**Guarded 130 mm FPV quadcopter with digital HD video**

**Who and why**
- Leisure and freestyle pilots who fly by goggles in gardens, halls and parks, near walls and people. They want HD pictures from a small craft with guarded propellers.
- We are a specialist maker and sell through dealers, who also stock spares. About 3,000 a year.
- Middle price: cost matters, but picture and repair come first.

**Class and limits**
- 130 mm between diagonal motors, 2.5-inch propellers.
- Ready to fly with battery: under 250 g, the limit for lighter rules in many countries.
- Without battery and its lead: within 200 x 170 x 50 mm high.

**Must fit**
- Digital air unit: 44 x 37.8 x 14.4 mm, 38 g, 9 W. Card slot on one long side, USB-C on the other; both usable on the assembled craft.
- Its camera: 20.1 mm wide, 21.1 mm high, two M2 holes in each side 8 mm apart. It comes joined to the air unit by a 100 mm lead.
- Two 5.8 GHz stick antennas, 3 mm thick, with MMCX plugs.
- The pilot's battery: three cells, 11.1 V, 750 mAh, up to 70 g, XT30 plug.

**Performance**
- Full thrust at least 2.5 times take-off weight.
- At least 4 minutes of hover.
- Camera tilt adjustable from level to at least 30° up, with hand tools.

**Knocks**
- A 20 N sideways push anywhere on a guard must not bring it into the blades.
- The nose survives 50 N from above or below.

**Use and service**
- Dry weather, grass and dust.
- Can also be flown without guards.
- A pilot changes a propeller or guard with a hex key.
- Coloured lights visible from behind.

---

**Getting a camera between the guards**

The class fixes 130 mm across the diagonal and 63.5 mm propellers. A guard that can flex without touching the blades comes out at 72 mm outside. On a square layout the motors would stand 91.9 mm apart and leave 19.9 mm between the front guards. The camera alone is 20.1 mm wide, and with a 2 mm plate on each side the nose is 24.1 mm. So I widen the stance: the diagonals lie at 38°, the motors stand 102.4 mm apart across and 80 mm fore and aft. That gives 30.4 mm between left and right guards and 8 mm between front and rear ones. The air unit's front corners then clear the guards by 1.2 mm.

The battery goes under the frame, on two 2 mm rubber pads that keep it off the screw heads, with a strap through two slots. On top it would press on the canopy and sit beside the antennas. Underneath, it takes the landings. A stone could pierce a cell there and start a fire, so the strap must also hold a TPU shoe under the pack, thick enough to pass drop tests; it will add a few grams. Its thickness has to be worked out, and where it stays without a pack, since under the pads it would lie lower than the pads and screw heads on which the empty craft stands. Above the frame come the speed controller, the flight controller on soft grommets, then a deck with the air unit. The unit's ports lie 29 to 30 mm above the floor and the guards end at 26.5 mm, so I leave the canopy's flanks open and a card passes over the guards. A USB-C plug may be 6.5 mm thick, which leaves it 30 - 3.25 - 26.5 = 0.25 mm: to be tried, and if it touches, the unit must sit higher.

**Thrust, and what carries it**

My parts add up to about 165 g, against the 151 g I set as the specification. With a 70 g battery that is 235 g, or 2.31 N. I estimate 1.7 N a rotor at 31,000 rpm, so 6.8 N in all and 2.9 times the weight. Hover needs 0.58 N a rotor: 31,000 x √(0.58/1.7) gives 18,000 rpm.

At 31,000 rpm I expect a propeller to take 14 mN·m, and at hover 14 x (18/31)² = 4.7 mN·m. A bought 1106 outrunner of 4,500 rpm a volt gives 10 mN·m steadily and 21 in bursts, so hover sits at half its rating and full throttle is for seconds only. It drives the propeller directly. Two small ball bearings 7.4 mm apart carry the shaft, and a washer and clip take the thrust. A motor can draw 10 A in a burst. Four together would draw 40 A, over the battery plug's 30 A rating, again for seconds. So the speed controller's firmware holds each motor to 7 A, which with 1.2 A for the electronics makes 29.2 A; full thrust takes only 10 x 14/21 = 6.7 A.

The frame is one H-shaped plate, 3 mm thick, with arms 8 mm wide. An arm's section modulus is 8 x 3²/6 = 12 mm³ and the motor stands 38.5 mm out from the body, so each newton at the motor costs 3.2 MPa. Full thrust, rounded up to 1.8 N, gives 6 MPa. The plates are sized for carbon laminate, but phenolic is the one laminate we rout, so it stands in for all of them: it is cheap, it insulates beside bare solder joints, and a router cuts it from sheet without tooling. Its price is strength. At roughly 130 MPa an arm breaks at about 40 N. Carbon laminate would be about four times as strong, and the same outlines can be cut from it for hard flying.

**What a wall does to a guard**

A true duct gains thrust only with a very small tip gap, and such a wall would touch the blades at the first knock. I take shallow guards with a 2.6 mm gap instead. One moulded frame with four rings would also cost the pilot the whole frame for one cracked ring. Separate guards are all alike, so 12,000 a year come from one mould, in polycarbonate. Each has a 1 mm wall, a bead at the rim and three pairs of spokes 4.8 mm deep. Its hub lies between arm and motor on the same four screws, and without guards shorter screws are used.

A 20 N push at the rim acts 23 mm above the arm's mid-plane: 460 N·mm on 12 mm³ is 38 MPa. Bending the arm sideways adds at most 20 x 38.5/32 = 24 MPa, and both together stay under half of phenolic's 130 MPa. The guard itself I estimate to stay off the blades to about 20 N at a pair of spokes, but only 10 N between pairs. The front guards' foremost edge lies between pairs. Between pairs every guard must become well over twice as stiff, since the 10 N is only an estimate. More spokes alone won't do it, as even at a pair the limit is about 20 N. Spokes, ring and material have to be worked out together, with less than 15 g to spend on all four guards and the battery's shoe, 2.6 mm to the blades and 1.2 mm to the air unit.

The propellers are polycarbonate mouldings too, one mould for each hand. Screws that bear on polycarbonate have nylon patches, since thread adhesive can crack it, and are tightened only lightly.

**A nose that tilts and takes knocks**

Two upright 2 mm plates clamp the camera directly. The upper screws are the pivot; the lower ones run in slots of 35° whose ends are the stops. A separate cradle would add width where I have 3 mm a side. The plates stand on the frame, butt against its shoulders, and are tied by two 5 mm square aluminium spacers screwed from below. TPU bumpers snap over the front edges.

With 50 N up at the nose tip, the moment at the front spacer's hole is 50 x 28 = 1,400 N·mm; on a plate 10 mm deep that gives about 60 MPa. The arms fare worse. If the craft is held by its four motors, the nearer front one takes 50 x (98/80) x (62/102) = 37 N, just under what breaks the arm.

**Covering, wiring and building it**

The canopy is smoked polycarbonate with a 1.2 mm wall; coloured LEDs behind the air unit shine through it. Two horns hold the antennas in TPU sleeves, leaning back and outward. Motor wires run along the arms under a turn of tape. The battery lead is tied to the tail post, so a pull doesn't reach the solder. The camera lead keeps a loop on top of the air unit and pays out as the camera tilts.

Since camera and air unit come joined, nose and deck are built side by side and lowered onto the frame together. Before that come pads, strap, stack screws, guards, motors and both boards. Four screws from below then hold nose and deck. For service the canopy comes off first, and the same four release them. In assembly the canopy follows last but for the propellers, with its antennas plugged in, held by two side screws and one tail screw in a 3 mm slot that takes up scatter. The propellers wait until the motors' directions are checked.

Motors, bearings, camera, air unit, antennas, plugs and screws are bought. The circuit boards are our own.

**Against the brief**

- Class: met, 130 mm and 63.5 mm propellers.
- Take-off mass under 250 g: about 235 g by adding up parts, 14 g over my own specification. The shoe, the stiffer guards, stronger arms and the boards' chips and LEDs, which aren't drawn, must share the 15 g that are left; to be weighed.
- Size: met, 174 x 152 x 44 mm against 200 x 170 x 50 mm.
- Air unit, camera, antennas, battery: met; both ports are open, but the USB-C plug has yet to prove its 0.25 mm. Keeping stones off the battery is missed until it has its shoe.
- Thrust 2.5 times weight: 2.9 by estimate, to be tested at the final mass and with the current limit set.
- Hover 4 minutes: 11.1 V x 0.75 Ah x 80 % at 90 W gives 4.4 minutes, and the shoe and stiffer guards will shorten it, at 250 g to 4.4 x (235/250)^1.5 = 4.0 minutes. That leaves no margin, so every gram saved counts; to be tested.
- Tilt: 0 to 35° between the stops; free passage to be tested. The lock screws need an angled key under the guards. Near 27° the camera's rear edge passes the bumpers' lips with almost no gap, so they may rub; the lips must be cut lower there.
- 20 N on a guard: missed between the spoke pairs, at about 10 N; to be tested at the pairs.
- 50 N on the nose: to be tested, with almost no margin in a phenolic arm. The base plate needs wider arms or carbon laminate first.
- Flight without guards, propeller and guard change: met. A propeller has two hex screws, for a 1.3 mm key. A guard takes those and four more, for a 1.5 mm key, and the motor then slips out through the opening between two pairs of spokes.
- Lights: fitted; brightness through the canopy to be tested.
- Dry weather, grass and dust: to be tested. The motors are open for cooling, and their temperature is unmeasured. So is that of the air unit, which gives off 9 W under the canopy.
- Price: not costed; parts and moulds have to be priced for 3,000 a year.

There is no fuse. The radio disarms the motors, and pulling the battery plug isolates everything.

The model that follows doesn't yet have the battery's shoe, the stiffer guards, the stronger arms or the lower bumper lips. All four hold up its release.

design.py (build123d, millimetres) builds the pieces and their assembly, and ends with product, the parts list, where each made piece names the folder of its shop programs. Its other words: bodies: what moves as one, the first standing still; joins: how the copies of a body hold; joints: a tree, each at 0 in the pose drawn; holds_by: the pair that keeps a setting, or hand, or load; stops: copies that meet at the end of a range; cables: drawn only; order: each copy with the way it comes from, and how far; show: about six seconds of the product at work; in_place: wound, tied or threaded where it sits; yearly: how many are made in a year; spec: the ratings, loads, sizes and flows of such a product; drives: what moves each axis; tools: tool points with their payload; balances: it walks, flies, swims or balances. Part 1 of 2:

FILE: design.py
"""130 mm quadcopter with 2.5-inch guarded propellers and a digital HD video unit. The nose points to -y."""

import functools
import math
from bisect import bisect
from itertools import accumulate

from build123d import *


LOW = (Align.CENTER, Align.CENTER, Align.MIN)
HIGH = (Align.CENTER, Align.CENTER, Align.MAX)
SIDES = (1, -1)  # left, right

# Fasteners
M2, M2_PITCH, M2_CLEAR = 2, 0.4, 2.2
BUTTON_D, BUTTON_H, BUTTON_KEY = 3.5, 1.3, 1.3
WAFER_D, WAFER_H = 4, 0.5
FLANGE_D, FLANGE_T = 4.7, 0.4  # ISO 7380-2 M2
PRESS_NUT_HOLE, PRESS_NUT_SHANK, PRESS_NUT_FLANGE = 3, (3.08, 1.8), (4.4, 0.8)  # across and high
NUT_H = 1.6  # ISO 4032 M2
SEAM = 0.25  # width and depth of the line where a case's halves meet
GRIP, SOFT_GRIP = 0.04, 0.2  # interference of the harness plugs in their sockets, and of the TPU pieces on what they hold

# Rotor layout
WHEELBASE, DIAGONAL = 130, 38
MOTOR_X = WHEELBASE / 2 * math.cos(math.radians(DIAGONAL))
MOTOR_Y = WHEELBASE / 2 * math.sin(math.radians(DIAGONAL))
ARM_SWEEP, ARM_W = 20, 8
# name: side, end, hand (1 anticlockwise), propeller's angle, guard's turn on its screws
ROTORS = {"front left": (1, -1, 1, -15, 0), "rear left": (1, 1, -1, -87, 90), "rear right": (-1, 1, 1, -56, -90), "front right": (-1, -1, -1, -169, 0)}

# Base plate
BASE_Z, BASE_T, BODY_HALF = 2, 3, 15
BASE_TOP = BASE_Z + BASE_T
TONGUE_Y, SHOULDER_Y, SHOULDER_HALF, JOINT_PLAY, CORNER_RELIEF = -37.3, -34, 13, 0.2, 1.1  # the nose plates straddle the tongue and butt on the shoulders
TAIL_Y, TAIL_HALF, SHELF_Y = 47.2, 9.5, 42
STRAP_X, STRAP_Y, STRAP_W, STRAP_T, STRAP_SLOT = 10, -3, 10, 1, (12.5, 2.5)
PAD_SIZE, PAD_T, PAD_CORNER, PAD_YS = (16, 11), 2, 2, (-14.2, 18)  # they keep the battery off the screw heads
TAPE_AT, TAPE_W, TAPE_T, PHASE_WIRE = -26, 5, 0.2, 0.9  # along the arm from the motor
DECK_Z = 17.5

# Motor, size 1106: four M2 on a 9 mm circle, two M2 5 mm apart for the propeller
MOTOR_PCD, PROP_SCREWS, MOTOR_RELIEF = 9, 5, 4.5
BELL_D, MOTOR_H, FOOT_T, SHAFT_D = 14.2, 13.5, 2.5, 1.5
STATOR_D, STATOR_H, STATOR_Z, TEETH, TOOTH_W, COLUMN_D = 11, 6, 3.8, 9, 1.1, 5
MAGNETS, AIR_GAP, RING_BORE, RING_Z, RING_TOP = 12, 0.2, 13.2, 2.7, 10.6
BEARING_D, BEARING_W, BEARING_ZS, RACE_D = 4, 2, (1, 8.4), 2.7  # bearing 681X ZZ
CAP_UNDER, CLIP_Z, CLIP_T, GROOVE_D = 11, 0.4, 0.3, 1.1

# Guard
GUARD_R, GUARD_FOOT_R, BEAD_T, BEAD_H = 36, 35.2, 1.5, 1.5
GUARD_WALL = 1
GUARD_TOP, GUARD_SKIRT, GUARD_HUB_R, GUARD_HUB_T = 21.5, 11.8, 9, 2
SEAT_R, HUB_RIM_H, CROTCH_R = 7.4, 3, 11  # the motor's seat, the rim round it, and the radius at which the spokes of a pair part
KNEE_R, KNEE_DROP, SPOKE_SPREAD, SPOKE_PAIRS = 23.5, 1.3, 16, 3
SPOKE_W, SPOKE_H, SPOKE_LAP = (2.8, 1.6), 4.8, 2  # wide at the axis and at the ring; deep; how far it runs up the ring's wall
MOTOR_Z = BASE_TOP + GUARD_HUB_T

# Propeller 2540, three blades. Rows: radius, chord, blade angle, y and z of the nose's centre, greatest thickness,
# and how far the section swells all round, so that the root blends into the hub with a blunt trailing edge
HUB_D, HUB_H, HUB_BORE, HUB_HOLE, BLADES = 9.2, 5, 1.52, 2.1, 3
NOSE_R, TRAILING_R, BLADE_CAMBER = 0.35, 0.15, 0.05
# The section between nose and trailing edge: share of the chord, share of the greatest thickness.
BLADE_SECTION = [(0.06, 0.82), (0.16, 0.96), (0.32, 1), (0.55, 0.97), (0.76, 0.91), (0.89, 0.8), (0.95, 0.56)]
BLADE_ROWS = [(3, 5.1, 23, 1.9, 2.9, 1.2, 0.45), (7.5, 7.9, 37, 3, 4, 1.3, 0.2), (11.5, 9.9, 38, 3.9, 4.4, 1.35, 0), (15.5, 10.6, 37, 4.2, 4.5, 1.35, 0),
              (19.5, 10.2, 36, 4, 4.3, 1.3, 0), (23.5, 9.4, 34, 3.5, 3.9, 1.3, 0), (27.5, 8.2, 31, 2.7, 3.4, 1.25, 0), (31.5, 6, 28, 1.2, 2.5, 1.2, 0)]

# Camera and nose
CAMERA_W, CAMERA_H, CAMERA_FRONT, CAMERA_SEAM, CAMERA_BACK, CAMERA_COVER = 20.1, 21.1, -5.7, -3.9, 7, 5
LENS_D, LENS_TIP, LENS_WINDOW = 14, -15, 8
PIVOT_Y, PIVOT_Z, CAMERA_HOLES, TILT, TILT_MAX = -45, 18, 8, 20, 35
NOSE_X, NOSE_T = CAMERA_W / 2, 2
NOSE_OUTLINE = [(-36, 0, 0), (-55, 0, 3.5), (-61.2, 10.5, 14), (-63, 20, 14), (-61.8, 28.8, 4.5), (-47.3, 34, 3.5), (-36, 27.5, 0)]  # y, z, radius
CANOPY_SCREW, EAR_R = (-39.5, 29.6), 2.8  # high enough for a driver to pass over the front guards
NOSE_TAIL = [(-31, 15, 8), (-19, 15, 2), (-19, BASE_TOP, 1), (SHOULDER_Y, BASE_TOP, 0), (SHOULDER_Y, 0, 1), (-39.6, 0, 0), (-41.5, 1.5, 0)]  # it stands on the base plate
BUMPER_EDGE, BUMPER_BAND, BUMPER_LIP, BUMPER_ENDS = 1, 2.5, 0.9, (-42, -45.6)
SPACER_W, SPACER_YS = 5, (-30, -22)  # square bars, screwed between the nose plates and down to the base plate
SPACER_AT = [(y, BASE_TOP + SPACER_W / 2) for y in SPACER_YS]
SHOULDER = (NOSE_X - JOINT_PLAY / 2, SHOULDER_Y)  # the left one's inside corner
POST_D, POST_EDGE, THREAD_DEEP, TAP_DRILL, DRILL_DEEP = 3.5, 0.2, 4.8, 1.6, 6

# Board stack on the 20 x 20 pattern
STACK_Y, STACK_PITCH, BOARD_T, BOARD_HOLE, GROMMET_D, GROMMET_H = 18, 20, 1.2, 3, 4.4, 3.8
STACK_HOLES = [(a * STACK_PITCH / 2, b * STACK_PITCH / 2) for a in SIDES for b in SIDES]
ESC_HALF, ESC_FRONT, ESC_REAR, FC_HALF, FC_FRONT, FC_REAR = 15.5, -30, 17.5, 15, -23.5, 14
GROMMET_ZS = [BASE_TOP + NUT_H + k * GROMMET_H for k in range(2)]
ESC_Z, FC_Z = (z + (GROMMET_H - BOARD_T) / 2 for z in GROMMET_ZS)
PHASE_X, PHASE_PITCH, PHASE_YS = 14.2, 4.3, {-1: -19.5, 1: 0}  # the motors' pads, front and rear channel
BATTERY_PADS, CAP_X, CAP_PITCH, REAR_PAD_Y = {"plus": 7.6, "minus": 3.8}, -6.5, 2.5, 15.3
CAP_D, CAP_L, CAP_LEG = 6.3, 11, 0.5
BATTERY_WIRE, TIE_W, TIE_T, TIE_Z, TIE_LEAN = 2.3, 2.5, 1, 9.9, 45  # the tie lashes the battery lead crosswise to the tail post
# Sockets, JST SH 1.0 and micro-USB: x, y on their board, and their turn from facing the nose
ESC_SOCKET = (2, ESC_FRONT + 3.2, 0)
FC_SOCKETS = {"esc": (2.6, FC_FRONT + 3.2, 0), "video": (-8.3, FC_FRONT + 3.2, 0), "led": (-FC_HALF + 3.2, 2.5, -90),
              "usb": (FC_HALF - 2.7, -17.4, 90)}  # its plug passes between the two left guards
BOOT_BUTTON = (2.5, 11.5)
SH_PITCH, SH_H, SH_MOUTH, SH_BACK, SH_DEEP, PLUG_OUT = 1, 2.9, -2.6, 1.7, 3, 1.8
LED_SIZE, LED_T, LED_Y, LED_PAD_X, LED_PAD_PITCH = (22, 6), 0.8, 24.2, -9.6, 1.7

# Deck and video unit
DECK_T, DECK_HALF, DECK_NECK, FOAM_T, FOAM_HOLE = 1.5, 16, 11.2, 0.8, 5
DECK_TOP = DECK_Z + DECK_T
TAIL_POST = (0, 44)
POSTS = [(10.5, -15.8), (-10.5, -15.8), TAIL_POST]
POST_H = DECK_Z - BASE_TOP
UNIT_W, UNIT_L, UNIT_H, UNIT_Y = 37.8, 44, 14.4, -2.5
UNIT_Z = DECK_TOP + FOAM_T
UNIT_FRONT, UNIT_REAR, UNIT_SEAM = UNIT_Y - UNIT_L / 2, UNIT_Y + UNIT_L / 2, 13
TIE_SLOT_Y, TIE_SLOT, TIE_SLOT_R = UNIT_REAR + 1.5, (4.2, 3), 0.8  # the unit's tie passes through pad and deck
GH_AT, GH_SIZE, GH_PITCH, GH_DEEP = (-7.4, 6), (11.4, 3.4), 1.25, 3.5  # JST GH 8-way socket
COAX_AT, MMCX_X, MMCX_Z, MMCX_D, MMCX_GRIP = (6, 6), 3.2, 8.3, 2.4, 0.01

# Canopy. Rows: y, half width, top, fullness of the section, depth of the flute beside the spine
CANOPY_ROWS = [(-47, 14.4, 39.5, 5.2, 0), (-39, 14.9, 40.2, 4.8, 0), (-31, 16, 40.7, 3.1, 0), (-23, 16.8, 41, 2.7, 0.4), (-12, 14.6, 41.5, 2.5, 0.9),
               (0, 13.4, 41.6, 2.4, 0.8), (12, 13.2, 41.2, 2.4, 0.6), (22, 12.6, 39.7, 2.6, 0.2), (41.5, 11.4, 37, 2.9, 0)]
CANOPY_BASE, CANOPY_WALL, TAIL_DOME, FLUTE_Z, FLUTE_W, DRAFT = 13, 1.2, 11.5, 36.5, 2.4, 1.5
HOOD_APEX, HOOD_SLOPE, HOOD_R = (-23, 41), 16, 36
NOTCH_Y, NOTCH_R = -40.8, 12.5
BAY_TOP = UNIT_Z + UNIT_H + 0.4
CANOPY_TRIM = [(-60, 50, 0), (-45.6, 50, 0), (-44.6, 31, 0), (-43.4, 24.5, 6), (-40, DECK_TOP, 2), (-26, DECK_TOP, 1.5), (-25.2, BAY_TOP, 0.8),
               (20.1, BAY_TOP, 0.8), (20.7, DECK_TOP, 0), (60, DECK_TOP, 0), (60, 0, 0), (-60, 0, 0)]  # the rim, from the side
CHEEK_OUT, PAD_LEAN, LUG_T, LUG_R, LUG_SLOT = 14.4, 0.011, 1.5, 2.8, 3
HORN_MOUTH, HORN_YAW, HORN_RISE = (15.1, 29.1, 33.3), 26, 25
HORN_R, HORN_ROOT_R, HORN_L, HORN_BORE = 3.9, 5.5, 15, 5
# The fairing that sweeps each horn into the canopy's flank. Rows: distance back from the mouth, half width, height over the axis, corner
FAIRING_ROWS = [(0.6, 3.6, 3.6, 3.2), (4, 4.2, 5.1, 3.6), (8, 5.4, 7.4, 4), (15, 7, 11, 4), (22, 8.4, 14.2, 4), (32, 9.3, 17.8, 4)]
SLEEVE_L, SLEEVE_D, SLEEVE_TIP_D, SPIGOT_L, ANTENNA_D, ANTENNA_L = 12.3, 7.4, 6.2, 6, 3, 22
BARB_D, BARB_L = 6, 2  # behind the horn's collar, where the antenna keeps it from folding in
SLEEVE_LIP, SLEEVE_BORE = 2, (3.05, 3.35)  # only the lip at the tip grips the antenna; behind it the bore is clear and widens

XT30_AT, XT30_TURN, XT30_SIZE, XT30_PINS, XT30_BOOT = (25, 68.5), -52, (10.2, 13.7, 5.2), 5, 7


def rounded(corners):
    """A face through corners (u, v, radius)."""
    points, arcs = [Vector(u, v) for u, v, _ in corners], []
    for k, (p, (_, _, r)) in enumerate(zip(points, corners)):
        a, b = (points[k - 1] - p).normalized(), (points[(k + 1) % len(points)] - p).normalized()
        half = math.acos(a.dot(b)) / 2
        arcs.append((p + a * (r / math.tan(half)), p + (a + b).normalized() * (r / math.sin(half) - r), p + b * (r / math.tan(half))) if r else (p, p))
    edges = []
    for arc, following in zip(arcs, arcs[1:] + arcs[:1]):
        edges += [Edge.make_three_point_arc(*arc)] if len(arc) == 3 else []
        edges += [Edge.make_line(arc[-1], following[0])] if (arc[-1] - following[0]).length > 1e-6 else []
    face = Face(Wire(edges))
    return face if face.normal_at().Z > 0 else -face


def mirrored(half):
    return half + [(-u, v, r) for u, v, r in half[::-1]]


def along(origin, angle, u, v=0):
    """The point u along and v across a line that leaves origin at angle."""
    c, s = math.cos(math.radians(angle)), math.sin(math.radians(angle))
    return origin[0] + u * c - v * s, origin[1] + u * s + v * c


def arm_place(side, end, z=0):
    """On a motor's axis, with x pointing out along its arm."""
    return Location((side * MOTOR_X, end * MOTOR_Y, z), (0, 0, end * ARM_SWEEP if side > 0 else 180 - end * ARM_SWEEP))


MOTOR_HOLES = [along((0, 0), 45 + 90 * k, MOTOR_PCD / 2) for k in range(4)]
PROP_HOLES = [(side * PROP_SCREWS / 2, 0) for side in SIDES]


# Frame

def arm_corners(end):
    """The left arm's outline, from its front edge round the motor pad to its rear edge."""
    pad = [(-12.5, ARM_W / 2, 10), (-5.5, 7.5, 6), (5.5, 7.5, 5), (10, 2.5, 4)]
    return [(*along((MOTOR_X, end * MOTOR_Y), end * ARM_SWEEP, u, v), r) for u, v, r in [(u, -v, r) for u, v, r in pad] + pad[::-1]]


def arm_root(x, edge):
    """How far from the middle an arm's inner (-1) or outer (1) edge lies at x."""
    return MOTOR_Y - (MOTOR_X - x) * math.tan(math.radians(ARM_SWEEP)) + edge * ARM_W / 2 / math.cos(math.radians(ARM_SWEEP))


def base_outline(corner=0):
    """corner rounds the shoulders' inside corners."""
    nose = [(SHOULDER[0], TONGUE_Y, 1), (*SHOULDER, corner), (SHOULDER_HALF, SHOULDER_Y, 0.8), (SHOULDER_HALF, -arm_root(SHOULDER_HALF, 1), 1.8)]
    waist = [(BODY_HALF, -arm_root(BODY_HALF, -1), 8), (BODY_HALF, arm_root(BODY_HALF, -1), 8)]
    tail = [(TAIL_HALF + 3, arm_root(TAIL_HALF + 3, 1), 4), (TAIL_HALF, 34, 3), (TAIL_HALF, SHELF_Y, 2), (2.5, TAIL_Y, 3)]
    return rounded(mirrored(nose + arm_corners(-1) + waist + arm_corners(1) + tail))


def make_base_plate():
    with BuildPart() as plate:
        with BuildSketch():
            add(base_outline())
            with Locations([(side * SHOULDER[0], SHOULDER_Y) for side in SIDES]):
                Circle(CORNER_RELIEF / 2, mode=Mode.SUBTRACT)
            with Locations([(side * STRAP_X, STRAP_Y) for side in SIDES]):
                RectangleRounded(STRAP_SLOT[1], STRAP_SLOT[0], 1.1, mode=Mode.SUBTRACT)
        extrude(amount=BASE_T)
        with Locations([arm_place(side, end) for side in SIDES for end in SIDES]):
            Hole(MOTOR_RELIEF / 2)
            with Locations(MOTOR_HOLES):
                Hole(M2_CLEAR / 2)
        with Locations([(x, STACK_Y + y) for x, y in STACK_HOLES] + POSTS + [(0, y) for y in SPACER_YS]):
            Hole(M2_CLEAR / 2)
    return plate.part


def nose_profile(inset=0):
    """The bumper's outline from the side, set in by inset."""
    face = rounded(NOSE_OUTLINE)
    return Face(face.outer_wire().offset_2d(-inset)) if inset else face


def nose_outline(corner=0):
    """The plate from the side. Its ear slopes with the canopy's hood; corner rounds the inside of the step."""
    back = CANOPY_SCREW[0] + EAR_R
    ear = [(-45.4, 28, 0), (*along(CANOPY_SCREW, HOOD_SLOPE, -5.3, EAR_R), 0),
           (*along(CANOPY_SCREW, HOOD_SLOPE, EAR_R * math.tan(math.radians(45 + HOOD_SLOPE / 2)), EAR_R), EAR_R), (back, 19, 6)]
    with BuildSketch() as outline:
        add(nose_profile(BUMPER_EDGE))
        with Locations((CANOPY_SCREW[0], 0)):
            Rectangle(20, 40, align=Align.MIN, mode=Mode.SUBTRACT)
        add(rounded(ear + [(y, z, corner if (y, z) == (SHOULDER_Y, BASE_TOP) else r) for y, z, r in NOSE_TAIL]))
        fillet([v for v in outline.vertices() if -45.2 < v.X < -41 or -41 < v.X < -40 and v.Y < BASE_TOP], 0.8)
    return outline.face()


def make_nose_plate():
    """Drawn flat: its x and y are the craft's y and z."""
    outline = nose_outline()
    with BuildPart() as plate:
        with BuildSketch():
            add(outline)
            with Locations((SHOULDER_Y, BASE_TOP)):
                Circle(CORNER_RELIEF / 2, mode=Mode.SUBTRACT)
            with BuildLine(mode=Mode.PRIVATE) as swing:
                CenterArc((PIVOT_Y, PIVOT_Z), CAMERA_HOLES, -90, -TILT_MAX)
            SlotArc(swing.edge(), M2_CLEAR, mode=Mode.SUBTRACT)  # the lock screw's slot; its ends are the tilt stops
        extrude(amount=NOSE_T)
        with Locations([(PIVOT_Y, PIVOT_Z), *SPACER_AT]):
            Hole(M2_CLEAR / 2)
        with Locations(CANOPY_SCREW):
            Hole(PRESS_NUT_HOLE / 2)
    return plate.part


def bumper_reach():
    """The part of the nose that the bumper wraps."""
    lower, upper = BUMPER_ENDS
    return rounded([(-70, -5, 0), (lower, -5, 0), (lower, 10, 0), (upper, 20, 0), (upper, 40, 0), (-70, 40, 0)])


def make_nose_bumper():
    """A soft channel that pinches the plate and hooks over its top corner. Drawn flat, about the plate's middle."""
    with BuildPart() as bumper:
        with BuildSketch():
            add(nose_profile())
            add(nose_profile(BUMPER_BAND), mode=Mode.SUBTRACT)
        extrude(amount=NOSE_T / 2 + BUMPER_LIP, both=True)
        fillet([edge for face in bumper.faces().filter_by(Plane.XY) for edge in face.outer_wire().edges() if edge.center().X < -37], 0.7)
        extrude(nose_profile(BUMPER_EDGE), amount=(NOSE_T - SOFT_GRIP) / 2, both=True, mode=Mode.SUBTRACT)
        extrude(bumper_reach(), amount=5, both=True, mode=Mode.INTERSECT)
    return bumper.part


def tapped_ends(length):
    """The M2 holes in both ends of a bar."""
    with BuildPart() as holes:
        with Locations(Plane.XY.offset(length), -Plane.XY):
            Cylinder(TAP_DRILL / 2, DRILL_DEEP, align=HIGH)
            Cylinder(M2 / 2, THREAD_DEEP, align=HIGH)
            with Locations((0, 0, -DRILL_DEEP)):
                Cone(0, TAP_DRILL / 2, 0.3 * TAP_DRILL, align=HIGH)  # the drill's point
    return holes.part


def make_cross_spacer():
    """Tapped at both ends for the nose plates, and across its middle for the base plate"""
    ends = tapped_ends(CAMERA_W)
    with BuildPart() as bar:
        Box(SPACER_W, SPACER_W, CAMERA_W, align=LOW)
        add(ends, mode=Mode.SUBTRACT)
        with Locations(Plane.XZ * Location((0, CAMERA_W / 2))):
            Hole(M2 / 2)
    return bar.part


def make_deck_post():
    """Round, tapped at both ends"""
    ends = tapped_ends(POST_H)
    with BuildPart() as post:
        Cylinder(POST_D / 2, POST_H, align=LOW)
        chamfer(post.edges().filter_by(GeomType.CIRCLE), POST_EDGE)
        add(ends, mode=Mode.SUBTRACT)
    return post.part


def make_deck():
    """Carries the video unit, the LED bar and the canopy's tail"""
    with BuildPart() as deck:
        with BuildSketch():
            add(rounded(mirrored([(DECK_HALF, UNIT_FRONT, 2), (DECK_HALF, UNIT_REAR - 1, 2), (DECK_NECK, UNIT_REAR + 1, 2), (DECK_NECK, 28, 4), (3.2, 39, 4), (3.2, TAIL_Y, 3)])))
            with Locations((0, TIE_SLOT_Y)):
                RectangleRounded(*TIE_SLOT, TIE_SLOT_R, mode=Mode.SUBTRACT)
        extrude(amount=DECK_T)
        with Locations(POSTS):
            Hole(M2_CLEAR / 2)
        with Locations((BOOT_BUTTON[0], STACK_Y + BOOT_BUTTON[1])):
            Hole(M2_CLEAR / 2)  # a pin reaches the flight controller's boot button through it
    return deck.part


def foam_corners():
    """The deck's shape, from its front edge to the LED bar's rear one."""
    return mirrored([(DECK_HALF, UNIT_FRONT, 2), (DECK_HALF, UNIT_REAR - 1, 2), (LED_SIZE[0] / 2, UNIT_REAR + 1, 2), (LED_SIZE[0] / 2, LED_Y + LED_SIZE[1] / 2, 2)])


def make_video_pad():
    """Lies under the whole video unit, with holes for the deck screws' heads, and under the LED bar"""
    with BuildPart() as pad:
        with BuildSketch():
            add(rounded(foam_corners()))
            with Locations((0, TIE_SLOT_Y)):
                RectangleRounded(*TIE_SLOT, TIE_SLOT_R, mode=Mode.SUBTRACT)
        extrude(amount=FOAM_T)
        with Locations(POSTS[:2]):
            Hole(FOAM_HOLE / 2)
    return pad.part


def make_battery_pad():
    with BuildPart() as pad:
        with BuildSketch():
            RectangleRounded(*PAD_SIZE, PAD_CORNER)
        extrude(amount=PAD_T)
    return pad.part


# Guard

def guard_inside():
    """The bowl's upper face, from the axis to the rim. A low rim round the motor's seat spreads the spokes' load over the hub."""
    hub = [(0, GUARD_HUB_T), (SEAT_R, GUARD_HUB_T), (SEAT_R + 0.6, HUB_RIM_H), (GUARD_HUB_R + 0.1, HUB_RIM_H), (CROTCH_R - 0.1, SPOKE_H)]
    return [*hub, (KNEE_R - 0.5, SPOKE_H), (GUARD_FOOT_R - GUARD_WALL + 0.1, GUARD_SKIRT + SPOKE_LAP), (GUARD_R - BEAD_T, GUARD_TOP)]


def guard_windows():
    """The six openings between the spokes, at their wide lower end."""
    outer, (root, tip) = GUARD_FOOT_R - GUARD_WALL + 0.2, SPOKE_W
    with BuildSketch(Plane.XY.offset(-2)) as windows:
        Circle(outer)
        Circle(GUARD_HUB_R, mode=Mode.SUBTRACT)
        for lean in (-SPOKE_SPREAD, SPOKE_SPREAD):
            with PolarLocations(0, SPOKE_PAIRS, lean):
                Polygon((0, root / 2), (0, -root / 2), (GUARD_R, -tip / 2), (GUARD_R, tip / 2), align=None, mode=Mode.SUBTRACT)
        with PolarLocations(0, SPOKE_PAIRS):
            Polygon((0, 0), *(along((0, 0), side * SPOKE_SPREAD, CROTCH_R) for side in (-1, 1)), align=None, mode=Mode.SUBTRACT)
        fillet([v for v in windows.vertices() if math.hypot(v.X, v.Y) > outer - 1], 3.5)
        fillet([v for v in windows.vertices() if GUARD_HUB_R + 0.1 < math.hypot(v.X, v.Y) < CROTCH_R], 1.2)
        fillet([v for v in windows.vertices() if math.hypot(v.X, v.Y) < GUARD_HUB_R + 0.1], 3)
    return windows.sketch


def guard_blank():
    """As moulded, before the sprue is drilled out of the hub. A bead stiffens the rim."""
    windows, ledge = guard_windows(), GUARD_TOP - BEAD_H
    outside = [(GUARD_R, GUARD_TOP), (GUARD_R - 0.1, ledge), (GUARD_R - BEAD_T + GUARD_WALL, ledge - 0.5), (GUARD_FOOT_R, GUARD_SKIRT), (GUARD_FOOT_R - GUARD_WALL - 0.1, GUARD_SKIRT),
               (KNEE_R + 1.2, 0.4), (KNEE_R + 0.5, -KNEE_DROP), (KNEE_R - 1.2, -KNEE_DROP), (KNEE_R - 2.4, 0), (0, 0)]
    with BuildPart() as guard:
        with BuildSketch(Plane.XZ):
            Polygon(*(guard_inside() + outside)[::-1], align=None)
        revolve(axis=Axis.Z)
        extrude(windows, amount=GUARD_SKIRT + 6, dir=(0, 0, 1), taper=0.8, mode=Mode.SUBTRACT)
        with Locations(MOTOR_HOLES):
            Cylinder(M2_CLEAR / 2, 4 * GUARD_HUB_T, mode=Mode.SUBTRACT)
    return guard.part


def make_guard():
    blank = guard_blank()
    with BuildPart() as guard:
        add(blank)
        Cylinder(MOTOR_RELIEF / 2, 4 * GUARD_HUB_T, mode=Mode.SUBTRACT)
    return guard.part


# Propeller

def blade_line(row, hand, lift=0):
    """Points on a row of circles along the cambered mean line, from the nose to the trailing edge: lift 1 gives the back, -1 the face, 0 their centres."""
    r, chord, angle, y, z, thick, swell = row
    run = chord - NOSE_R - TRAILING_R
    circles = [(0, NOSE_R), *((f, share * thick / 2) for f, share in BLADE_SECTION), (1, TRAILING_R)]
    points = []
    for before, (f, half), after in zip(circles[:1] + circles, circles, circles[1:] + circles[-1:]):
        spread = math.atan((after[1] - before[1]) / (after[0] - before[0]) / run)
        bow = math.atan(4 * BLADE_CAMBER * (1 - 2 * f))
        centre = along((y, z), angle, -f * run, 4 * BLADE_CAMBER * run * f * (1 - f))
        u, v = along(centre, angle - math.degrees(bow + lift * spread), 0, lift * (half + swell))
        points.append(Vector(r, hand * u, v))
    return points


def blade_section(row, hand):
    back, mean, face = (blade_line(row, hand, lift) for lift in (1, 0, -1))
    ahead, swell = (mean[0] - mean[-1]).normalized(), row[-1]
    return Face(Wire([Edge.make_spline(back), Edge.make_three_point_arc(back[-1], mean[-1] - ahead * (TRAILING_R + swell), face[-1]),
                      Edge.make_spline(face[::-1]), Edge.make_three_point_arc(face[0], mean[0] + ahead * (NOSE_R + swell), back[0])]))


def propeller(hand):
    with BuildPart() as blade:
        loft([blade_section(row, hand) for row in BLADE_ROWS])
    with BuildPart() as prop:
        with BuildSketch(Plane.XZ):
            Polygon((0, 0), (HUB_D / 2 - 0.06, 0), (HUB_D / 2, HUB_H / 2), (HUB_D / 2 - 0.06, HUB_H), (0, HUB_H), align=None)
        revolve(axis=Axis.Z)
        with PolarLocations(0, BLADES):
            add(blade.part)
        with PolarLocations(PROP_SCREWS / 2, 4):
            Hole(HUB_HOLE / 2)  # two for the screws, two that core the hub out
        Hole(HUB_BORE / 2)
        Cone(HUB_BORE / 2 + 0.2, HUB_BORE / 2, 0.3, align=LOW, mode=Mode.SUBTRACT)  # lead-in for the shaft
    return prop.part


def make_propeller_ccw():
    return propeller(1)


def make_propeller_cw():
    return propeller(-1)


# Canopy

def arch(y, half, top, power, flute, wall):
    """The canopy's section at y: an arch that leans in by the draft, closed along its base."""
    base = CANOPY_BASE - wall
    high, turns = top - base, [k * math.pi / 400 for k in range(401)]
    lean = min(math.tan(math.radians(DRAFT)) * high, 0.6 * half)
    rise = [abs(math.sin(t)) ** (2 / power) if 0 < k < 400 else 0 for k, t in enumerate(turns)]
    hollow = [flute * math.exp(-((base + high * r - FLUTE_Z + wall / 2) / FLUTE_W) ** 2) * half / 9 for r in rise]
    fine = [Vector((half - lean * r - h) * math.copysign(abs(math.cos(t)) ** (2 / power), math.cos(t)), y, base + high * r) for t, r, h in zip(turns, rise, hollow)]
    run = [0, *accumulate((b - a).length for a, b in zip(fine, fine[1:]))]
    spots = [(bisect(run, s := run[-1] * k / 24) - 1, s) for k in range(1, 24)]
    points = [fine[0], *(fine[i] + (fine[i + 1] - fine[i]) * ((s - run[i]) / (run[i + 1] - run[i])) for i, s in spots), fine[-1]]
    ways = [Vector(-lean, 0, way * high).normalized() * (run[-1] / 24) for way in SIDES]
    return Wire([Edge.make_spline(points, ways, parameters=list(range(25)), scale=False), Edge.make_line(fine[-1], fine[0])])


def even(rows, count=30):
    """Rows at even steps, on curves that pass through the given ones without overshoot."""
    steps = [math.hypot(b[0] - a[0], max(abs(b[1] - a[1]), abs(b[2] - a[2]))) for a, b in zip(rows, rows[1:])]
    rates = [[(v - u) / h for u, v in zip(a, b)] for a, b, h in zip(rows, rows[1:], steps)]
    slopes = [rates[0], *([2 * p * q / (p + q) if p * q > 0 else 0 for p, q in zip(a, b)] for a, b in zip(rates, rates[1:])), rates[-1]]
    out = []
    for i in range(count):
        s, k = i * sum(steps) / (count - 1), 0
        while k < len(steps) - 1 and s > steps[k]:
            s, k = s - steps[k], k + 1
        t, h = s / steps[k], steps[k]
        out.append([(1 + 2 * t) * (1 - t) ** 2 * a + t * (1 - t) ** 2 * h * p + t * t * (3 - 2 * t) * b + t * t * (t - 1) * h * q
                    for a, b, p, q in zip(rows[k], rows[k + 1], slopes[k], slopes[k + 1])])
    return out


@functools.cache
def canopy_hull(wall=0):
    """The canopy's body, with its domed tail and the facet of the hood; with wall, the room inside it."""
    rows = [(y, half - wall, top - wall, *shape) for y, half, top, *shape in CANOPY_ROWS]
    end, half, top, *shape = rows.pop()
    rows[0] = (rows[0][0] - wall, *rows[0][1:])
    for angle in range(0, 90, 10):
        f = math.cos(math.radians(angle))
        rows.append((end - TAIL_DOME + (TAIL_DOME - wall) * math.sin(math.radians(angle)), half * f, CANOPY_BASE + (top - CANOPY_BASE) * f ** 0.5, *shape))
    hull = Solid.make_loft([arch(*row, wall) for row in even(rows)])
    way = Vector(0, *along((0, 0), HOOD_SLOPE, 1))
    start = Vector(0, *along(HOOD_APEX, HOOD_SLOPE, -45, -HOOD_R))
    hood = Solid.make_cylinder(HOOD_R - wall, 130, Plane(start, x_dir=(0, way.Z, -way.Y), z_dir=way))
    return (hull & hood).solid()


def horn_plane(side):
    """At a horn's mouth, with z along the antenna and y upward."""
    yaw, rise = math.radians(HORN_YAW), math.radians(HORN_RISE)
    way = (side * math.sin(yaw) * math.cos(rise), math.cos(yaw) * math.cos(rise), math.sin(rise))
    return Plane((side * HORN_MOUTH[0], *HORN_MOUTH[1:]), x_dir=(-math.cos(yaw), side * math.sin(yaw), 0), z_dir=way)


def horn(side, more=0):
    return Solid.make_cone(HORN_ROOT_R + more, HORN_R + more, HORN_L, horn_plane(side).offset(-HORN_L))


def fairing(side):
    """It stands on the horn's widest line."""
    return Solid.make_loft([(horn_plane(side).offset(-back) * rounded(mirrored([(half, 0, 0), (half - 0.03 * high, high, corner)]))).outer_wire()
                            for back, half, high, corner in FAIRING_ROWS])


def horn_room(side):
    """Behind its collar a horn is cored out from below, and the antenna's lead lies in it."""
    r, land = BARB_D / 2 + 0.1, 2.4
    outline = rounded(mirrored([(HORN_ROOT_R + 1.5, -9, 0), (HORN_ROOT_R + 1, -land, 0), (r + 0.15, -land, 0), (r, r, r - 0.1)]))
    plane = horn_plane(side)
    return Solid.extrude(plane.offset(-SPIGOT_L) * outline, plane.z_dir * (SPIGOT_L - HORN_L - 1))


def horn_gap(side):
    """The flank is open under each horn, up to the horn's widest line."""
    plane, drop = horn_plane(side), HORN_MOUTH[2] - 5
    back = Vector(plane.z_dir.X, plane.z_dir.Y).normalized() * drop * math.tan(math.radians(HORN_RISE))
    top = [plane.from_local_coords((-side * u, 0, s)) for u, s in ((-HORN_ROOT_R - 0.4, -HORN_L - 1), (-HORN_R - 0.4, 0), (14, 0), (14, -HORN_L - 1))]
    foot = [Vector(p.X, p.Y, 5) + plane.x_dir * side * (0.8 if k < 2 else -0.8) + back * (1 if k in (1, 2) else -0.1) for k, p in enumerate(top)]
    return Solid.make_loft([Wire.make_polygon(foot), Wire.make_polygon(top)], ruled=True)


def canopy_trim():
    """All that lies under and ahead of the rim."""
    return Solid.extrude(Plane.YZ.offset(-40) * rounded(CANOPY_TRIM), (80, 0, 0))


def hood_notch():
    """Clears the camera's view."""
    return Solid.make_cone(NOTCH_R - 0.6, NOTCH_R + 0.6, 14, Plane((0, NOTCH_Y - NOTCH_R, 29), x_dir=(0, -1, 0), z_dir=(0, 0, 1)))


def cheek_pad(side, levels):
    """A flat seat for a side screw. levels: height over the screw, half length, inner and outer x."""
    (y, z), slope = CANOPY_SCREW, math.tan(math.radians(HOOD_SLOPE))
    return Solid.make_loft([Wire.make_polygon([(side * x, y + k * half, z + up + k * half * slope) for x, k in ((inner, -1), (inner, 1), (outer, 1), (outer, -1))]) for up, half, inner, outer in levels], ruled=True)


def head_pad(side):
    return cheek_pad(side, [(up, half, CHEEK_OUT - 1.1, CHEEK_OUT - up * PAD_LEAN) for up, half in ((-6, 2.5), (2.2, 2.2))])


def plate_pad(side):
    """Inside, where the canopy lies on the nose plate"""
    return cheek_pad(side, [(up, half, NOSE_X + NOSE_T + (2 - up) * PAD_LEAN, CHEEK_OUT - sunk) for up, half, sunk in ((-2.6, 2.1, 0.4), (3.7, 2.4, 1.7))])


def tail_lug():
    """Lies on the deck under the tail screw"""
    x, y = TAIL_POST
    outline = rounded([(x - LUG_R - 1, y - 5, 0), (x + LUG_R + 1, y - 5, 0), (x + LUG_R, y + LUG_R, 1.8), (x - LUG_R, y + LUG_R, 1.8)])
    return Solid.extrude(Plane.XY.offset(DECK_TOP - 1) * outline, (0, 0, LUG_T + 1))


def lug_slot():
    """Takes up the scatter between the nose's screws and the tail's"""
    with BuildPart() as slot:
        with BuildSketch(Plane.XY.offset(DECK_TOP)):
            with Locations(TAIL_POST):
                SlotOverall(LUG_SLOT, M2_CLEAR, rotation=90)
        extrude(amount=LUG_T)
    return slot.part


def canopy_blank():
    """As moulded, before the side holes and the horns' collars are drilled."""
    with BuildPart() as canopy:
        add(canopy_hull())
        add([horn_gap(side) for side in SIDES], mode=Mode.SUBTRACT)
        add([tail_lug(), *(feature(side) for feature in (horn, fairing, head_pad) for side in SIDES)])
        add(canopy_hull(CANOPY_WALL), mode=Mode.SUBTRACT)
        add([plate_pad(side) for side in SIDES])
        add([canopy_trim(), hood_notch(), *(horn_room(side) & horn(side, 0.3) for side in SIDES)], mode=Mode.SUBTRACT)
        add(lug_slot(), mode=Mode.SUBTRACT)
    return canopy.part


def make_canopy():
    blank = canopy_blank()
    with BuildPart() as canopy:
        add(blank)
        with Locations(Plane.YZ * Location(CANOPY_SCREW)):
            Cylinder(M2_CLEAR / 2, 3 * CHEEK_OUT, mode=Mode.SUBTRACT)
        with Locations([horn_plane(side) for side in SIDES]):
            Hole(HORN_BORE / 2, SPIGOT_L + 1)
    return canopy.part


def sleeve_bore():
    lip, (narrow, wide) = (ANTENNA_D - SOFT_GRIP) / 2, SLEEVE_BORE
    with BuildPart() as bore:
        with BuildSketch(Plane.XZ):
            Polygon((0, -SPIGOT_L - BARB_L), (wide / 2, -SPIGOT_L - BARB_L), (narrow / 2, SLEEVE_L - SLEEVE_LIP - 0.5), (lip, SLEEVE_L - SLEEVE_LIP), (lip, SLEEVE_L), (0, SLEEVE_L), align=None)
        revolve(axis=Axis.Z)
    return bore.part


def make_antenna_sleeve():
    """z = 0 is the shoulder that meets the horn."""
    bore = sleeve_bore()
    with BuildPart() as sleeve:
        with BuildSketch():
            add(rounded([(*along((0, 0), 60 * k, SLEEVE_D / 2 + 0.3), 2) for k in range(6)]))
        with BuildSketch(Plane.XY.offset(SLEEVE_L)):
            add(rounded([(*along((0, 0), 60 * k, SLEEVE_TIP_D / 2 + 0.3), 2) for k in range(6)]))
        loft(ruled=True)
        with BuildSketch(Plane.XZ):
            Polygon((0, 0), (0, -SPIGOT_L - BARB_L), (HORN_BORE / 2 - 0.1, -SPIGOT_L - BARB_L), (BARB_D / 2, -SPIGOT_L), (HORN_BORE / 2, -SPIGOT_L), (HORN_BORE / 2, 0), align=None)
        revolve(axis=Axis.Z)
        add(bore, mode=Mode.SUBTRACT)
    return sleeve.part


# Boards

def board(half, front, rear):
    with BuildPart() as pcb:
        with BuildSketch():
            with Locations((0, (front + rear) / 2)):
                RectangleRounded(2 * half, rear - front, 2)
        extrude(amount=BOARD_T)
        with Locations(STACK_HOLES):
            Hole(BOARD_HOLE / 2)
    return pcb.part


def make_speed_controller():
    return board(ESC_HALF, ESC_FRONT, ESC_REAR)


def make_flight_controller():
    return board(FC_HALF, FC_FRONT, FC_REAR)


def make_led_bar():
    with BuildPart() as pcb:
        with BuildSketch():
            RectangleRounded(*LED_SIZE, 1)
        extrude(amount=LED_T)
    return pcb.part


# Bought: the motor's parts, with z = 0 at its mounting face

def make_motor_base():
    with BuildPart() as base:
        with BuildSketch() as foot:
            Circle(3.4)
            with PolarLocations(MOTOR_PCD / 2 - 0.2, 4, 45):
                SlotOverall(5.2, 3.6)
            fillet([v for v in foot.vertices() if math.hypot(v.X, v.Y) < 3.45], 0.8)
        extrude(amount=FOOT_T)
        chamfer(base.faces().sort_by(Axis.Z)[-1].edges(), 0.3)
        Cylinder(COLUMN_D / 2, BEARING_ZS[1] + BEARING_W, align=LOW)
        with Locations(MOTOR_HOLES):
            Hole(M2 / 2)
        Hole(3.3 / 2)
        Cylinder(BEARING_D / 2, BEARING_ZS[0] + BEARING_W, align=LOW, mode=Mode.SUBTRACT)
        with Locations((0, 0, BEARING_ZS[1])):
            Cylinder(BEARING_D / 2, BEARING_W, align=LOW, mode=Mode.SUBTRACT)
    return base.part


def make_stator_core():
    with BuildPart() as core:
        with BuildSketch(Plane.XY.offset(STATOR_Z)):
            Circle(STATOR_D / 2)
            Circle(STATOR_D / 2 - 0.5, mode=Mode.SUBTRACT)
            with PolarLocations(STATOR_D / 2, TEETH, 180 / TEETH):
                Rectangle(2, 0.9, mode=Mode.SUBTRACT)  # the slots' mouths
            with PolarLocations(0, TEETH):
                Rectangle(STATOR_D / 2 - 0.2, TOOTH_W, align=(Align.MIN, Align.CENTER))
            Circle(COLUMN_D / 2 + 0.6)
            Circle(COLUMN_D / 2, mode=Mode.SUBTRACT)
        extrude(amount=STATOR_H)
    return core.part


def make_stator_winding():
    inner, outer = COLUMN_D / 2 + 0.7, STATOR_D / 2 - 0.8
    with BuildPart() as coil:
        for r, wide in ((inner, 2.1), (outer, 3)):
            with BuildSketch(Plane.YZ.offset(r)):
                RectangleRounded(wide, STATOR_H + 1.4, 0.9)
        loft(ruled=True)
        Box(STATOR_D, TOOTH_W, STATOR_H, mode=Mode.SUBTRACT)
    with BuildPart() as winding:
        with Locations((0, 0, STATOR_Z + STATOR_H / 2)):
            with PolarLocations(0, TEETH):
                add(coil.part)
        with BuildSketch(Plane.XY.offset(STATOR_Z - 0.55)):
            Circle(inner + 0.25)
            Circle(inner - 0.4, mode=Mode.SUBTRACT)  # the wires that link the coils
        extrude(amount=0.45)
    return winding.part


def ring(outside, bore, high):
    with BuildPart() as part:
        Cylinder(outside / 2, high, align=LOW)
        Hole(bore / 2)
    return part.part


def make_bearing_outer():
    return ring(BEARING_D, RACE_D + 0.1, BEARING_W)


def make_bearing_inner():
    return ring(RACE_D, SHAFT_D, BEARING_W)


def make_flux_ring():
    return ring(BELL_D, RING_BORE, RING_TOP - RING_Z)


def make_thrust_washer():
    return ring(2.6, SHAFT_D, BEARING_ZS[0] - CLIP_Z - CLIP_T)


def make_shaft_clip():
    with BuildPart() as clip:
        Cylinder(1.5, CLIP_T, align=LOW)
        Hole(GROOVE_D / 2)
        Box(3, 0.8, 1, align=(Align.MIN, Align.CENTER, Align.CENTER), mode=Mode.SUBTRACT)
    return clip.part


def make_magnet():
    bore = STATOR_D / 2 + AIR_GAP
    with BuildPart() as magnet:
        with BuildSketch(Plane.XZ):
            with Locations((bore, STATOR_Z)):
                Rectangle(RING_BORE / 2 - bore, STATOR_H, align=Align.MIN)
        revolve(axis=Axis.Z, revolution_arc=0.8 * 360 / MAGNETS)
    return magnet.part


def make_bell_cap():
    with BuildPart() as cap:
        with BuildSketch(Plane.XZ):
            add(rounded([(SHAFT_D / 2, RING_TOP - 0.2, 0), (1.2, RING_TOP - 0.2, 0), (1.2, CAP_UNDER, 0), (5.9, CAP_UNDER, 0), (5.9, RING_TOP - 0.7, 0), (RING_BORE / 2, RING_TOP - 0.7, 0),
                         (RING_BORE / 2, RING_TOP, 0), (BELL_D / 2, RING_TOP, 0), (BELL_D / 2, MOTOR_H - 1.2, 1), (4.2, MOTOR_H, 0), (SHAFT_D / 2, MOTOR_H, 0)]))
        revolve(axis=Axis.Z)
        with BuildSketch(Plane.XY.offset(CAP_UNDER)):
            with PolarLocations(5.2, 5):
                SlotOverall(4.2, 2, rotation=90)  # cooling windows
        extrude(amount=MOTOR_H, mode=Mode.SUBTRACT)
        with Locations(PROP_HOLES):
            Cylinder(M2 / 2, 3 * MOTOR_H, mode=Mode.SUBTRACT)
    return cap.part


def make_motor_shaft():
    with BuildPart() as shaft:
        with Locations((0, 0, 0.1)):
            Cylinder(SHAFT_D / 2, MOTOR_H + HUB_H - 0.5, align=LOW)
        chamfer(shaft.edges().group_by(Axis.Z)[-1], 0.3)
        with BuildSketch(Plane.XY.offset(CLIP_Z)):
            Circle(SHAFT_D)
            Circle(GROOVE_D / 2, mode=Mode.SUBTRACT)
        extrude(amount=CLIP_T, mode=Mode.SUBTRACT)
    return shaft.part


# Bought: video system. The camera's origin is its pivot; it looks along -y

def camera_plane(y):
    """Across the lens axis at y, facing forward."""
    return Plane((0, y, -CAMERA_HOLES / 2), x_dir=(1, 0, 0), z_dir=(0, -1, 0))


def make_camera_body():
    with BuildPart() as body:
        with BuildSketch(camera_plane(CAMERA_BACK)):
            RectangleRounded(CAMERA_W, CAMERA_H, 2.8)
        extrude(amount=CAMERA_BACK - CAMERA_FRONT)
        chamfer(body.faces().sort_by(Axis.Y)[0].edges(), 0.5)
        with BuildSketch(camera_plane(CAMERA_SEAM)):
            Rectangle(2 * CAMERA_W, 2 * CAMERA_H)
            RectangleRounded(CAMERA_W - 2 * SEAM, CAMERA_H - 2 * SEAM, 2.8 - SEAM, mode=Mode.SUBTRACT)
        extrude(amount=SEAM, mode=Mode.SUBTRACT)  # the front plate's seam
        with BuildSketch(camera_plane(CAMERA_BACK)):
            RectangleRounded(15, 13, 2)
        with BuildSketch(camera_plane(CAMERA_BACK + CAMERA_COVER)):
            RectangleRounded(11, 7, 2)
        loft(ruled=True)  # cover of the lead's plug
        with Locations(camera_plane(CAMERA_FRONT)):
            Cone(8.6, 7.6, 1.2, align=LOW)
            with Locations((-7.1, 7.6), (7.1, -7.6)):
                Cylinder(1.7, 2, mode=Mode.SUBTRACT)
                with Locations((0, 0, -1)):
                    Cone(1.3, 1, 0.6, align=LOW)  # the case screws' heads
        with BuildSketch(Plane.XY.offset((CAMERA_H - CAMERA_HOLES) / 2)):
            with Locations((0, 1.4)):
                with GridLocations(2, 1, 7, 1):
                    SlotOverall(9.4, 1, rotation=90)  # cooling ribs
        extrude(amount=-0.5, mode=Mode.SUBTRACT)
        for side in SIDES:
            with Locations([Plane((side * NOSE_X, 0, z), z_dir=(side, 0, 0)) for z in (0, -CAMERA_HOLES)]):
                Hole(M2 / 2, 3.6)
    return body.part


def make_camera_lens():
    with BuildPart() as lens:
        with Locations(camera_plane(CAMERA_FRONT - 1.2)):
            Cylinder(6, 3.6, align=LOW)
        with Locations(camera_plane(LENS_TIP)):
            Cylinder(LENS_D / 2, 4.6, align=HIGH)
        chamfer(lens.faces().sort_by(Axis.Y)[0].edges(), 0.5)
        with Locations(camera_plane(LENS_TIP)):
            Cone(LENS_WINDOW / 2 - 0.6, LENS_WINDOW / 2, 1.4, align=HIGH, mode=Mode.SUBTRACT)
    return lens.part


def make_camera_glass():
    with BuildPart() as glass:
        with Locations(camera_plane(LENS_TIP + 1.4 + 3.8)):
            Sphere(5)
        split(bisect_by=camera_plane(LENS_TIP + 1.4))
    return glass.part


def unit_face(way, across, z):
    """On the video unit's wall that looks along way."""
    reach = UNIT_W / 2 if way[0] else UNIT_L / 2
    return Plane((way[0] * reach, across, z) if way[0] else (across, way[1] * reach, z), x_dir=(-way[1], way[0], 0), z_dir=(*way, 0))


def make_video_unit():
    with BuildPart() as unit:
        with BuildSketch():
            RectangleRounded(UNIT_W, UNIT_L, 4)
        extrude(amount=UNIT_H)
        chamfer(unit.edges().filter_by(Plane.XY), 0.5)
        with BuildSketch(Plane.XY.offset(UNIT_H)):
            with GridLocations(2.2, 1, 8, 1):
                SlotOverall(34, 1.1, rotation=90)  # cooling ribs
        extrude(amount=-0.7, mode=Mode.SUBTRACT)
        with BuildSketch(Plane.XY.offset(UNIT_SEAM)):
            Rectangle(2 * UNIT_W, 2 * UNIT_L)
            RectangleRounded(UNIT_W - 2 * SEAM, UNIT_L - 2 * SEAM, 4 - SEAM, mode=Mode.SUBTRACT)
        extrude(amount=SEAM, mode=Mode.SUBTRACT)  # the lid's seam
        with BuildSketch([unit_face((side, 0), -8.5, 7.2) for side in SIDES]):
            with GridLocations(1, 1.7, 1, 4):
                SlotOverall(13, 0.9)
        extrude(amount=-0.6, mode=Mode.SUBTRACT)
        with BuildSketch(unit_face((1, 0), 6.8, 7.5)):
            RectangleRounded(16.4, 7.8, 1)  # sunk panel round the card slot, button and light
        extrude(amount=-SEAM, mode=Mode.SUBTRACT)
        with BuildSketch(unit_face((1, 0), 5.8, 9.4)):
            RectangleRounded(11.8, 1.3, 0.3)  # microSD slot
        extrude(amount=-6, mode=Mode.SUBTRACT)
        with Locations(unit_face((1, 0), 5.8, 6.1)):
            Hole(0.8, 1.5)  # link button
        with Locations(unit_face((1, 0), 13.8, 5.9)):
            Hole(0.5, 0.6)  # status light
        with BuildSketch(unit_face((-1, 0), 2.5, 10.2)):
            SlotOverall(8.4, 2.6)  # USB-C, on the card slot's board, so that its plug passes over the guards
        extrude(amount=-6.2, mode=Mode.SUBTRACT)
        with BuildSketch(unit_face((0, -1), *GH_AT)):
            Rectangle(*GH_SIZE)
        extrude(amount=-GH_DEEP, mode=Mode.SUBTRACT)
        with Locations(unit_face((0, -1), *COAX_AT)):
            Cone(2, 1.6, 1, align=LOW)  # the camera lead's grommet
        with Locations([unit_face((0, 1), side * MMCX_X, MMCX_Z) for side in SIDES]):
            Hole(MMCX_D / 2, 2.7)  # MMCX sockets
    return unit.part


def make_antenna():
    with BuildPart() as antenna:
        with Locations((0, 0, ANTENNA_L)):
            Cylinder(ANTENNA_D / 2, ANTENNA_L + SPIGOT_L + BARB_L, align=HIGH)
        fillet(antenna.edges().filter_by(GeomType.CIRCLE), 0.4)
    return antenna.part


def make_antenna_plug():
    """Right-angle MMCX plug; it goes in along -z and its lead leaves along x."""
    with BuildPart() as plug:
        Box(3.4, 3.4, 3.6, align=LOW)
        Cylinder((MMCX_D + MMCX_GRIP) / 2, 2.6, align=HIGH)
        chamfer(plug.edges().group_by(Axis.Z)[0], 0.3)
        with Locations(Plane.YZ * Location((0, 2.1))):
            Cylinder(1, 3, align=LOW)
    return plug.part

# Bought: connectors and small parts

def sh_socket(ways):
    """JST SH side-entry socket, open toward -y."""
    with BuildPart() as socket:
        with Locations((0, (SH_MOUTH + SH_BACK) / 2)):
            Box(ways + 2, SH_BACK - SH_MOUTH, SH_H, align=LOW)
        with Locations((0, SH_MOUTH + SH_DEEP / 2, SH_H / 2)):
            Box(ways + 0.6, SH_DEEP, 1.8, mode=Mode.SUBTRACT)
    return socket.part


def sh_plug(ways):
    """Drawn where it sits in its socket."""
    with BuildPart() as plug:
        with Locations((0, SH_MOUTH + SH_DEEP / 2, SH_H / 2)):
            Box(ways + 0.6 + GRIP, SH_DEEP, 1.8)
        chamfer(plug.faces().sort_by(Axis.Y)[-1].edges(), 0.3)
        with Locations((0, SH_MOUTH - PLUG_OUT / 2, SH_H / 2)):
            Box(ways + 2, PLUG_OUT, 2.6)
    return plug.part


def make_socket_8():
    return sh_socket(8)


def make_socket_6():
    return sh_socket(6)


def make_socket_3():
    return sh_socket(3)


def make_plug_8():
    return sh_plug(8)


def make_plug_6():
    return sh_plug(6)


def make_plug_3():
    return sh_plug(3)


def make_video_plug():
    with BuildPart() as plug:
        Box(GH_SIZE[0] + GRIP, GH_SIZE[1], GH_DEEP, align=HIGH)
        chamfer(plug.edges().group_by(Axis.Z)[0], 0.3)
        Box(GH_SIZE[0] + 0.6, GH_SIZE[1] + 0.6, PLUG_OUT, align=LOW)
    return plug.part


def make_usb_socket():
    """USB micro-B receptacle, open toward -y."""
    with BuildPart() as socket:
        with BuildSketch(Plane.XZ.offset(-2)):
            add(rounded(mirrored([(2.9, 0, 0.3), (3.75, 1, 0.3), (3.75, 2.45, 0.5)])))
        extrude(amount=5)
        with BuildSketch(Plane.XZ.offset(-0.5)):
            add(rounded(mirrored([(2.75, 0.3, 0), (3.45, 1.1, 0), (3.45, 2.15, 0.3)])))
            with Locations((0, 1.55)):
                Rectangle(5, 0.6, mode=Mode.SUBTRACT)
        extrude(amount=3.5, mode=Mode.SUBTRACT)
    return socket.part


def make_capacitor():
    """Its legs point along -z."""
    with BuildPart() as capacitor:
        Cylinder(CAP_D / 2, CAP_L, align=LOW)
        fillet(capacitor.edges().filter_by(GeomType.CIRCLE), 0.5)
        with GridLocations(CAP_PITCH, 1, 2, 1):
            Cylinder(CAP_LEG / 2, 4, align=HIGH)
    return capacitor.part


def make_battery_plug():
    """XT30 with pins, open toward +y."""
    wide, long, high = XT30_SIZE
    with BuildPart() as plug:
        with BuildSketch(Plane.XZ):
            add(rounded([(-wide / 2, 0, 1.8), (wide / 2, 0, 0.5), (wide / 2, high, 0.5), (-wide / 2, high, 1.8)]))
        extrude(amount=-long)
        with BuildSketch(Plane.XZ.offset(-long)):
            add(rounded([(0.6 - wide / 2, 0.6, 1.6), (wide / 2 - 0.6, 0.6, 0.2), (wide / 2 - 0.6, high - 0.6, 0.2), (0.6 - wide / 2, high - 0.6, 1.6)]))
            with Locations([(side * XT30_PINS / 2, high / 2) for side in SIDES]):
                Circle(1, mode=Mode.SUBTRACT)
        extrude(amount=6, mode=Mode.SUBTRACT)
        with Locations([(0, y, high) for y in (1.5, 3, 4.5)]):
            Box(wide, 0.7, 0.6, mode=Mode.SUBTRACT)  # grip
    return plug.part


def make_lead_boot():
    """Heat-shrink over a solder cup."""
    with BuildPart() as boot:
        Cylinder(1.7, XT30_BOOT, align=LOW)
        chamfer(boot.edges().group_by(Axis.Z)[-1], 0.4)
    return boot.part


def band(wide, high, thick, deep, radius):
    """A closed band along y round a room of wide by high."""
    with BuildPart() as part:
        with BuildSketch(Plane.XZ):
            RectangleRounded(wide + 2 * thick, high + 2 * thick, radius + thick)
            RectangleRounded(wide, high, radius, mode=Mode.SUBTRACT)
        extrude(amount=deep / 2, both=True)
    return part.part


def make_battery_strap():
    """Drawn up tight with no battery in it, and without the wraps of its free end"""
    return band(2 * STRAP_X - STRAP_SLOT[1], BASE_T, STRAP_T, STRAP_W, 0.1)


def make_cable_tie():
    """Round the tail post and the two battery wires beside it"""
    wide = POST_D + 2 * BATTERY_WIRE
    loop = band(wide, 7.5, TIE_T, TIE_W, 1.4)
    with BuildPart() as tie:
        add(loop)
        with Locations((wide / 2 + 1.7, 0, 0)):
            Box(3, 4.4, 4)
    return tie.part


def make_unit_tie():
    """Drawn tight round the video unit and the deck, with its head under the deck"""
    high = DECK_T + FOAM_T + UNIT_H
    loop = band(UNIT_L, high, TIE_T, TIE_W, 0.05)
    with BuildPart() as tie:
        add(loop)
        with Locations((4 - UNIT_L / 2, 0, -high / 2)):
            Box(4, 4.4, 3.6, align=HIGH)
    return tie.part


def make_arm_tape():
    """Round an arm and its three wires, with z = 0 under the arm"""
    with BuildPart() as tape:
        with BuildSketch(Plane.YZ):
            arm = add(rounded(mirrored([(ARM_W / 2, 0, 0), (ARM_W / 2, BASE_T, 0), (1.5 * PHASE_WIRE, BASE_T + PHASE_WIRE + 0.05, 0)])))
            offset(amount=TAPE_T)
            add(arm, mode=Mode.SUBTRACT)
        extrude(amount=TAPE_W / 2, both=True)
    return tape.part


def make_grommet():
    """As the top nut squeezes it, by a tenth"""
    with BuildPart() as grommet:
        Cylinder(GROMMET_D / 2, GROMMET_H, align=LOW)
        chamfer(grommet.edges().filter_by(GeomType.CIRCLE), 0.3)
        with BuildSketch(Plane.XY.offset(GROMMET_H / 2)):
            Circle(GROMMET_D)
            Circle(BOARD_HOLE / 2, mode=Mode.SUBTRACT)
        extrude(amount=BOARD_T / 2, both=True, mode=Mode.SUBTRACT)
        Hole(M2 / 2 + 0.02)
    return grommet.part


def button_screw(length, flanged=False):
    with BuildPart() as screw:
        Cylinder(BUTTON_D / 2, BUTTON_H, align=LOW)
        fillet(screw.edges().group_by(Axis.Z)[-1], 0.8)
        if flanged:
            Cylinder(FLANGE_D / 2, FLANGE_T, align=LOW)
        Cylinder(M2 / 2, length, align=HIGH)
        chamfer(screw.edges().group_by(Axis.Z)[0], 0.25)
        with BuildSketch(Plane.XY.offset(BUTTON_H)):
            RegularPolygon(BUTTON_KEY / 2, 6, major_radius=False)
        extrude(amount=-0.9, mode=Mode.SUBTRACT)
    return screw.part


def make_deck_screw():
    """Its flat head lies under the video unit"""
    with BuildPart() as screw:
        Cylinder(WAFER_D / 2, WAFER_H, align=LOW)
        Cylinder(M2 / 2, 5, align=HIGH)
        chamfer(screw.edges().group_by(Axis.Z)[0], 0.25)
        with BuildSketch(Plane.XY.offset(WAFER_H)):
            Rectangle(1.9, 0.45)
            Rectangle(0.45, 1.9)
        extrude(amount=-0.45, mode=Mode.SUBTRACT)
    return screw.part


def make_guard_screw():
    with BuildPart() as screw:
        Cylinder(1.9, BASE_Z, align=LOW)
        chamfer(screw.edges().group_by(Axis.Z)[-1], 0.2)
        Cylinder(M2 / 2, 7, align=HIGH)
        chamfer(screw.edges().group_by(Axis.Z)[0], 0.24)
        with BuildSketch(Plane.XY.offset(BASE_Z)):
            RegularPolygon(0.75, 6, major_radius=False)
        extrude(amount=-1.1, mode=Mode.SUBTRACT)
    return screw.part


def make_press_nut():
    """z = 0 is under its flange; the knurled shank points to +z"""
    with BuildPart() as nut:
        Cylinder(PRESS_NUT_SHANK[0] / 2, PRESS_NUT_SHANK[1], align=LOW)
        chamfer(nut.edges().group_by(Axis.Z)[-1], 0.2)
        Cylinder(PRESS_NUT_FLANGE[0] / 2, PRESS_NUT_FLANGE[1], align=HIGH)
        Hole(M2 / 2)
    return nut.part


def make_stack_nut():
    with BuildPart() as nut:
        Cylinder(2.31, NUT_H, align=LOW)
        chamfer(nut.edges().filter_by(GeomType.CIRCLE), 0.25)
        with BuildSketch():
            RegularPolygon(2, 6, major_radius=False)
        extrude(amount=NUT_H, mode=Mode.INTERSECT)
        Hole(M2 / 2)
    return nut.part


# Places

def sideways(side, x, y, z):
    """At x from the middle on that side, with z pointing out."""
    return Plane((side * x, y, z), x_dir=(0, 1, 0), z_dir=(side, 0, 0)).location


def from_below(x, y):
    return Location((x, y, BASE_Z), (180, 0, 0))


def on_board(z, socket):
    x, y, turn = socket
    return Location((x, STACK_Y + y, z + BOARD_T), (0, 0, turn))


STATORS = [arm_place(side, end, MOTOR_Z) for side, end, *_ in ROTORS.values()]
BELLS = [Location((side * MOTOR_X, end * MOTOR_Y, MOTOR_Z), (0, 0, angle)) for side, end, _, angle, _ in ROTORS.values()]
HANDS = [hand for _, _, hand, *_ in ROTORS.values()]
GUARDS = [arm_place(side, end, BASE_TOP) * Rot(Z=turn) for side, end, _, _, turn in ROTORS.values()]
CAMERA = Location((0, PIVOT_Y, PIVOT_Z), (-TILT, 0, 0))
CAMERA_SCREWS = [(PIVOT_Y, PIVOT_Z), along((PIVOT_Y, PIVOT_Z), -90 - TILT, CAMERA_HOLES)]
UNIT = Location((0, UNIT_Y, UNIT_Z))
VIDEO_PLUG = UNIT * unit_face((0, -1), *GH_AT).location
ANTENNA_PLUGS = [UNIT * unit_face((0, 1), side * MMCX_X, MMCX_Z).location * Rot(Z=90) for side in SIDES]
SOCKETS_8 = [on_board(ESC_Z, ESC_SOCKET), on_board(FC_Z, FC_SOCKETS["esc"])]
SOCKET_6, SOCKET_3 = on_board(FC_Z, FC_SOCKETS["video"]), on_board(FC_Z, FC_SOCKETS["led"])
XT30 = Location((*XT30_AT, 0), (0, 0, XT30_TURN))
BOOTS = [XT30 * Location((side * XT30_PINS / 2, 0, XT30_SIZE[2] / 2), (90, 0, 0)) for side in SIDES]
STACK = [(x, STACK_Y + y) for x, y in STACK_HOLES]
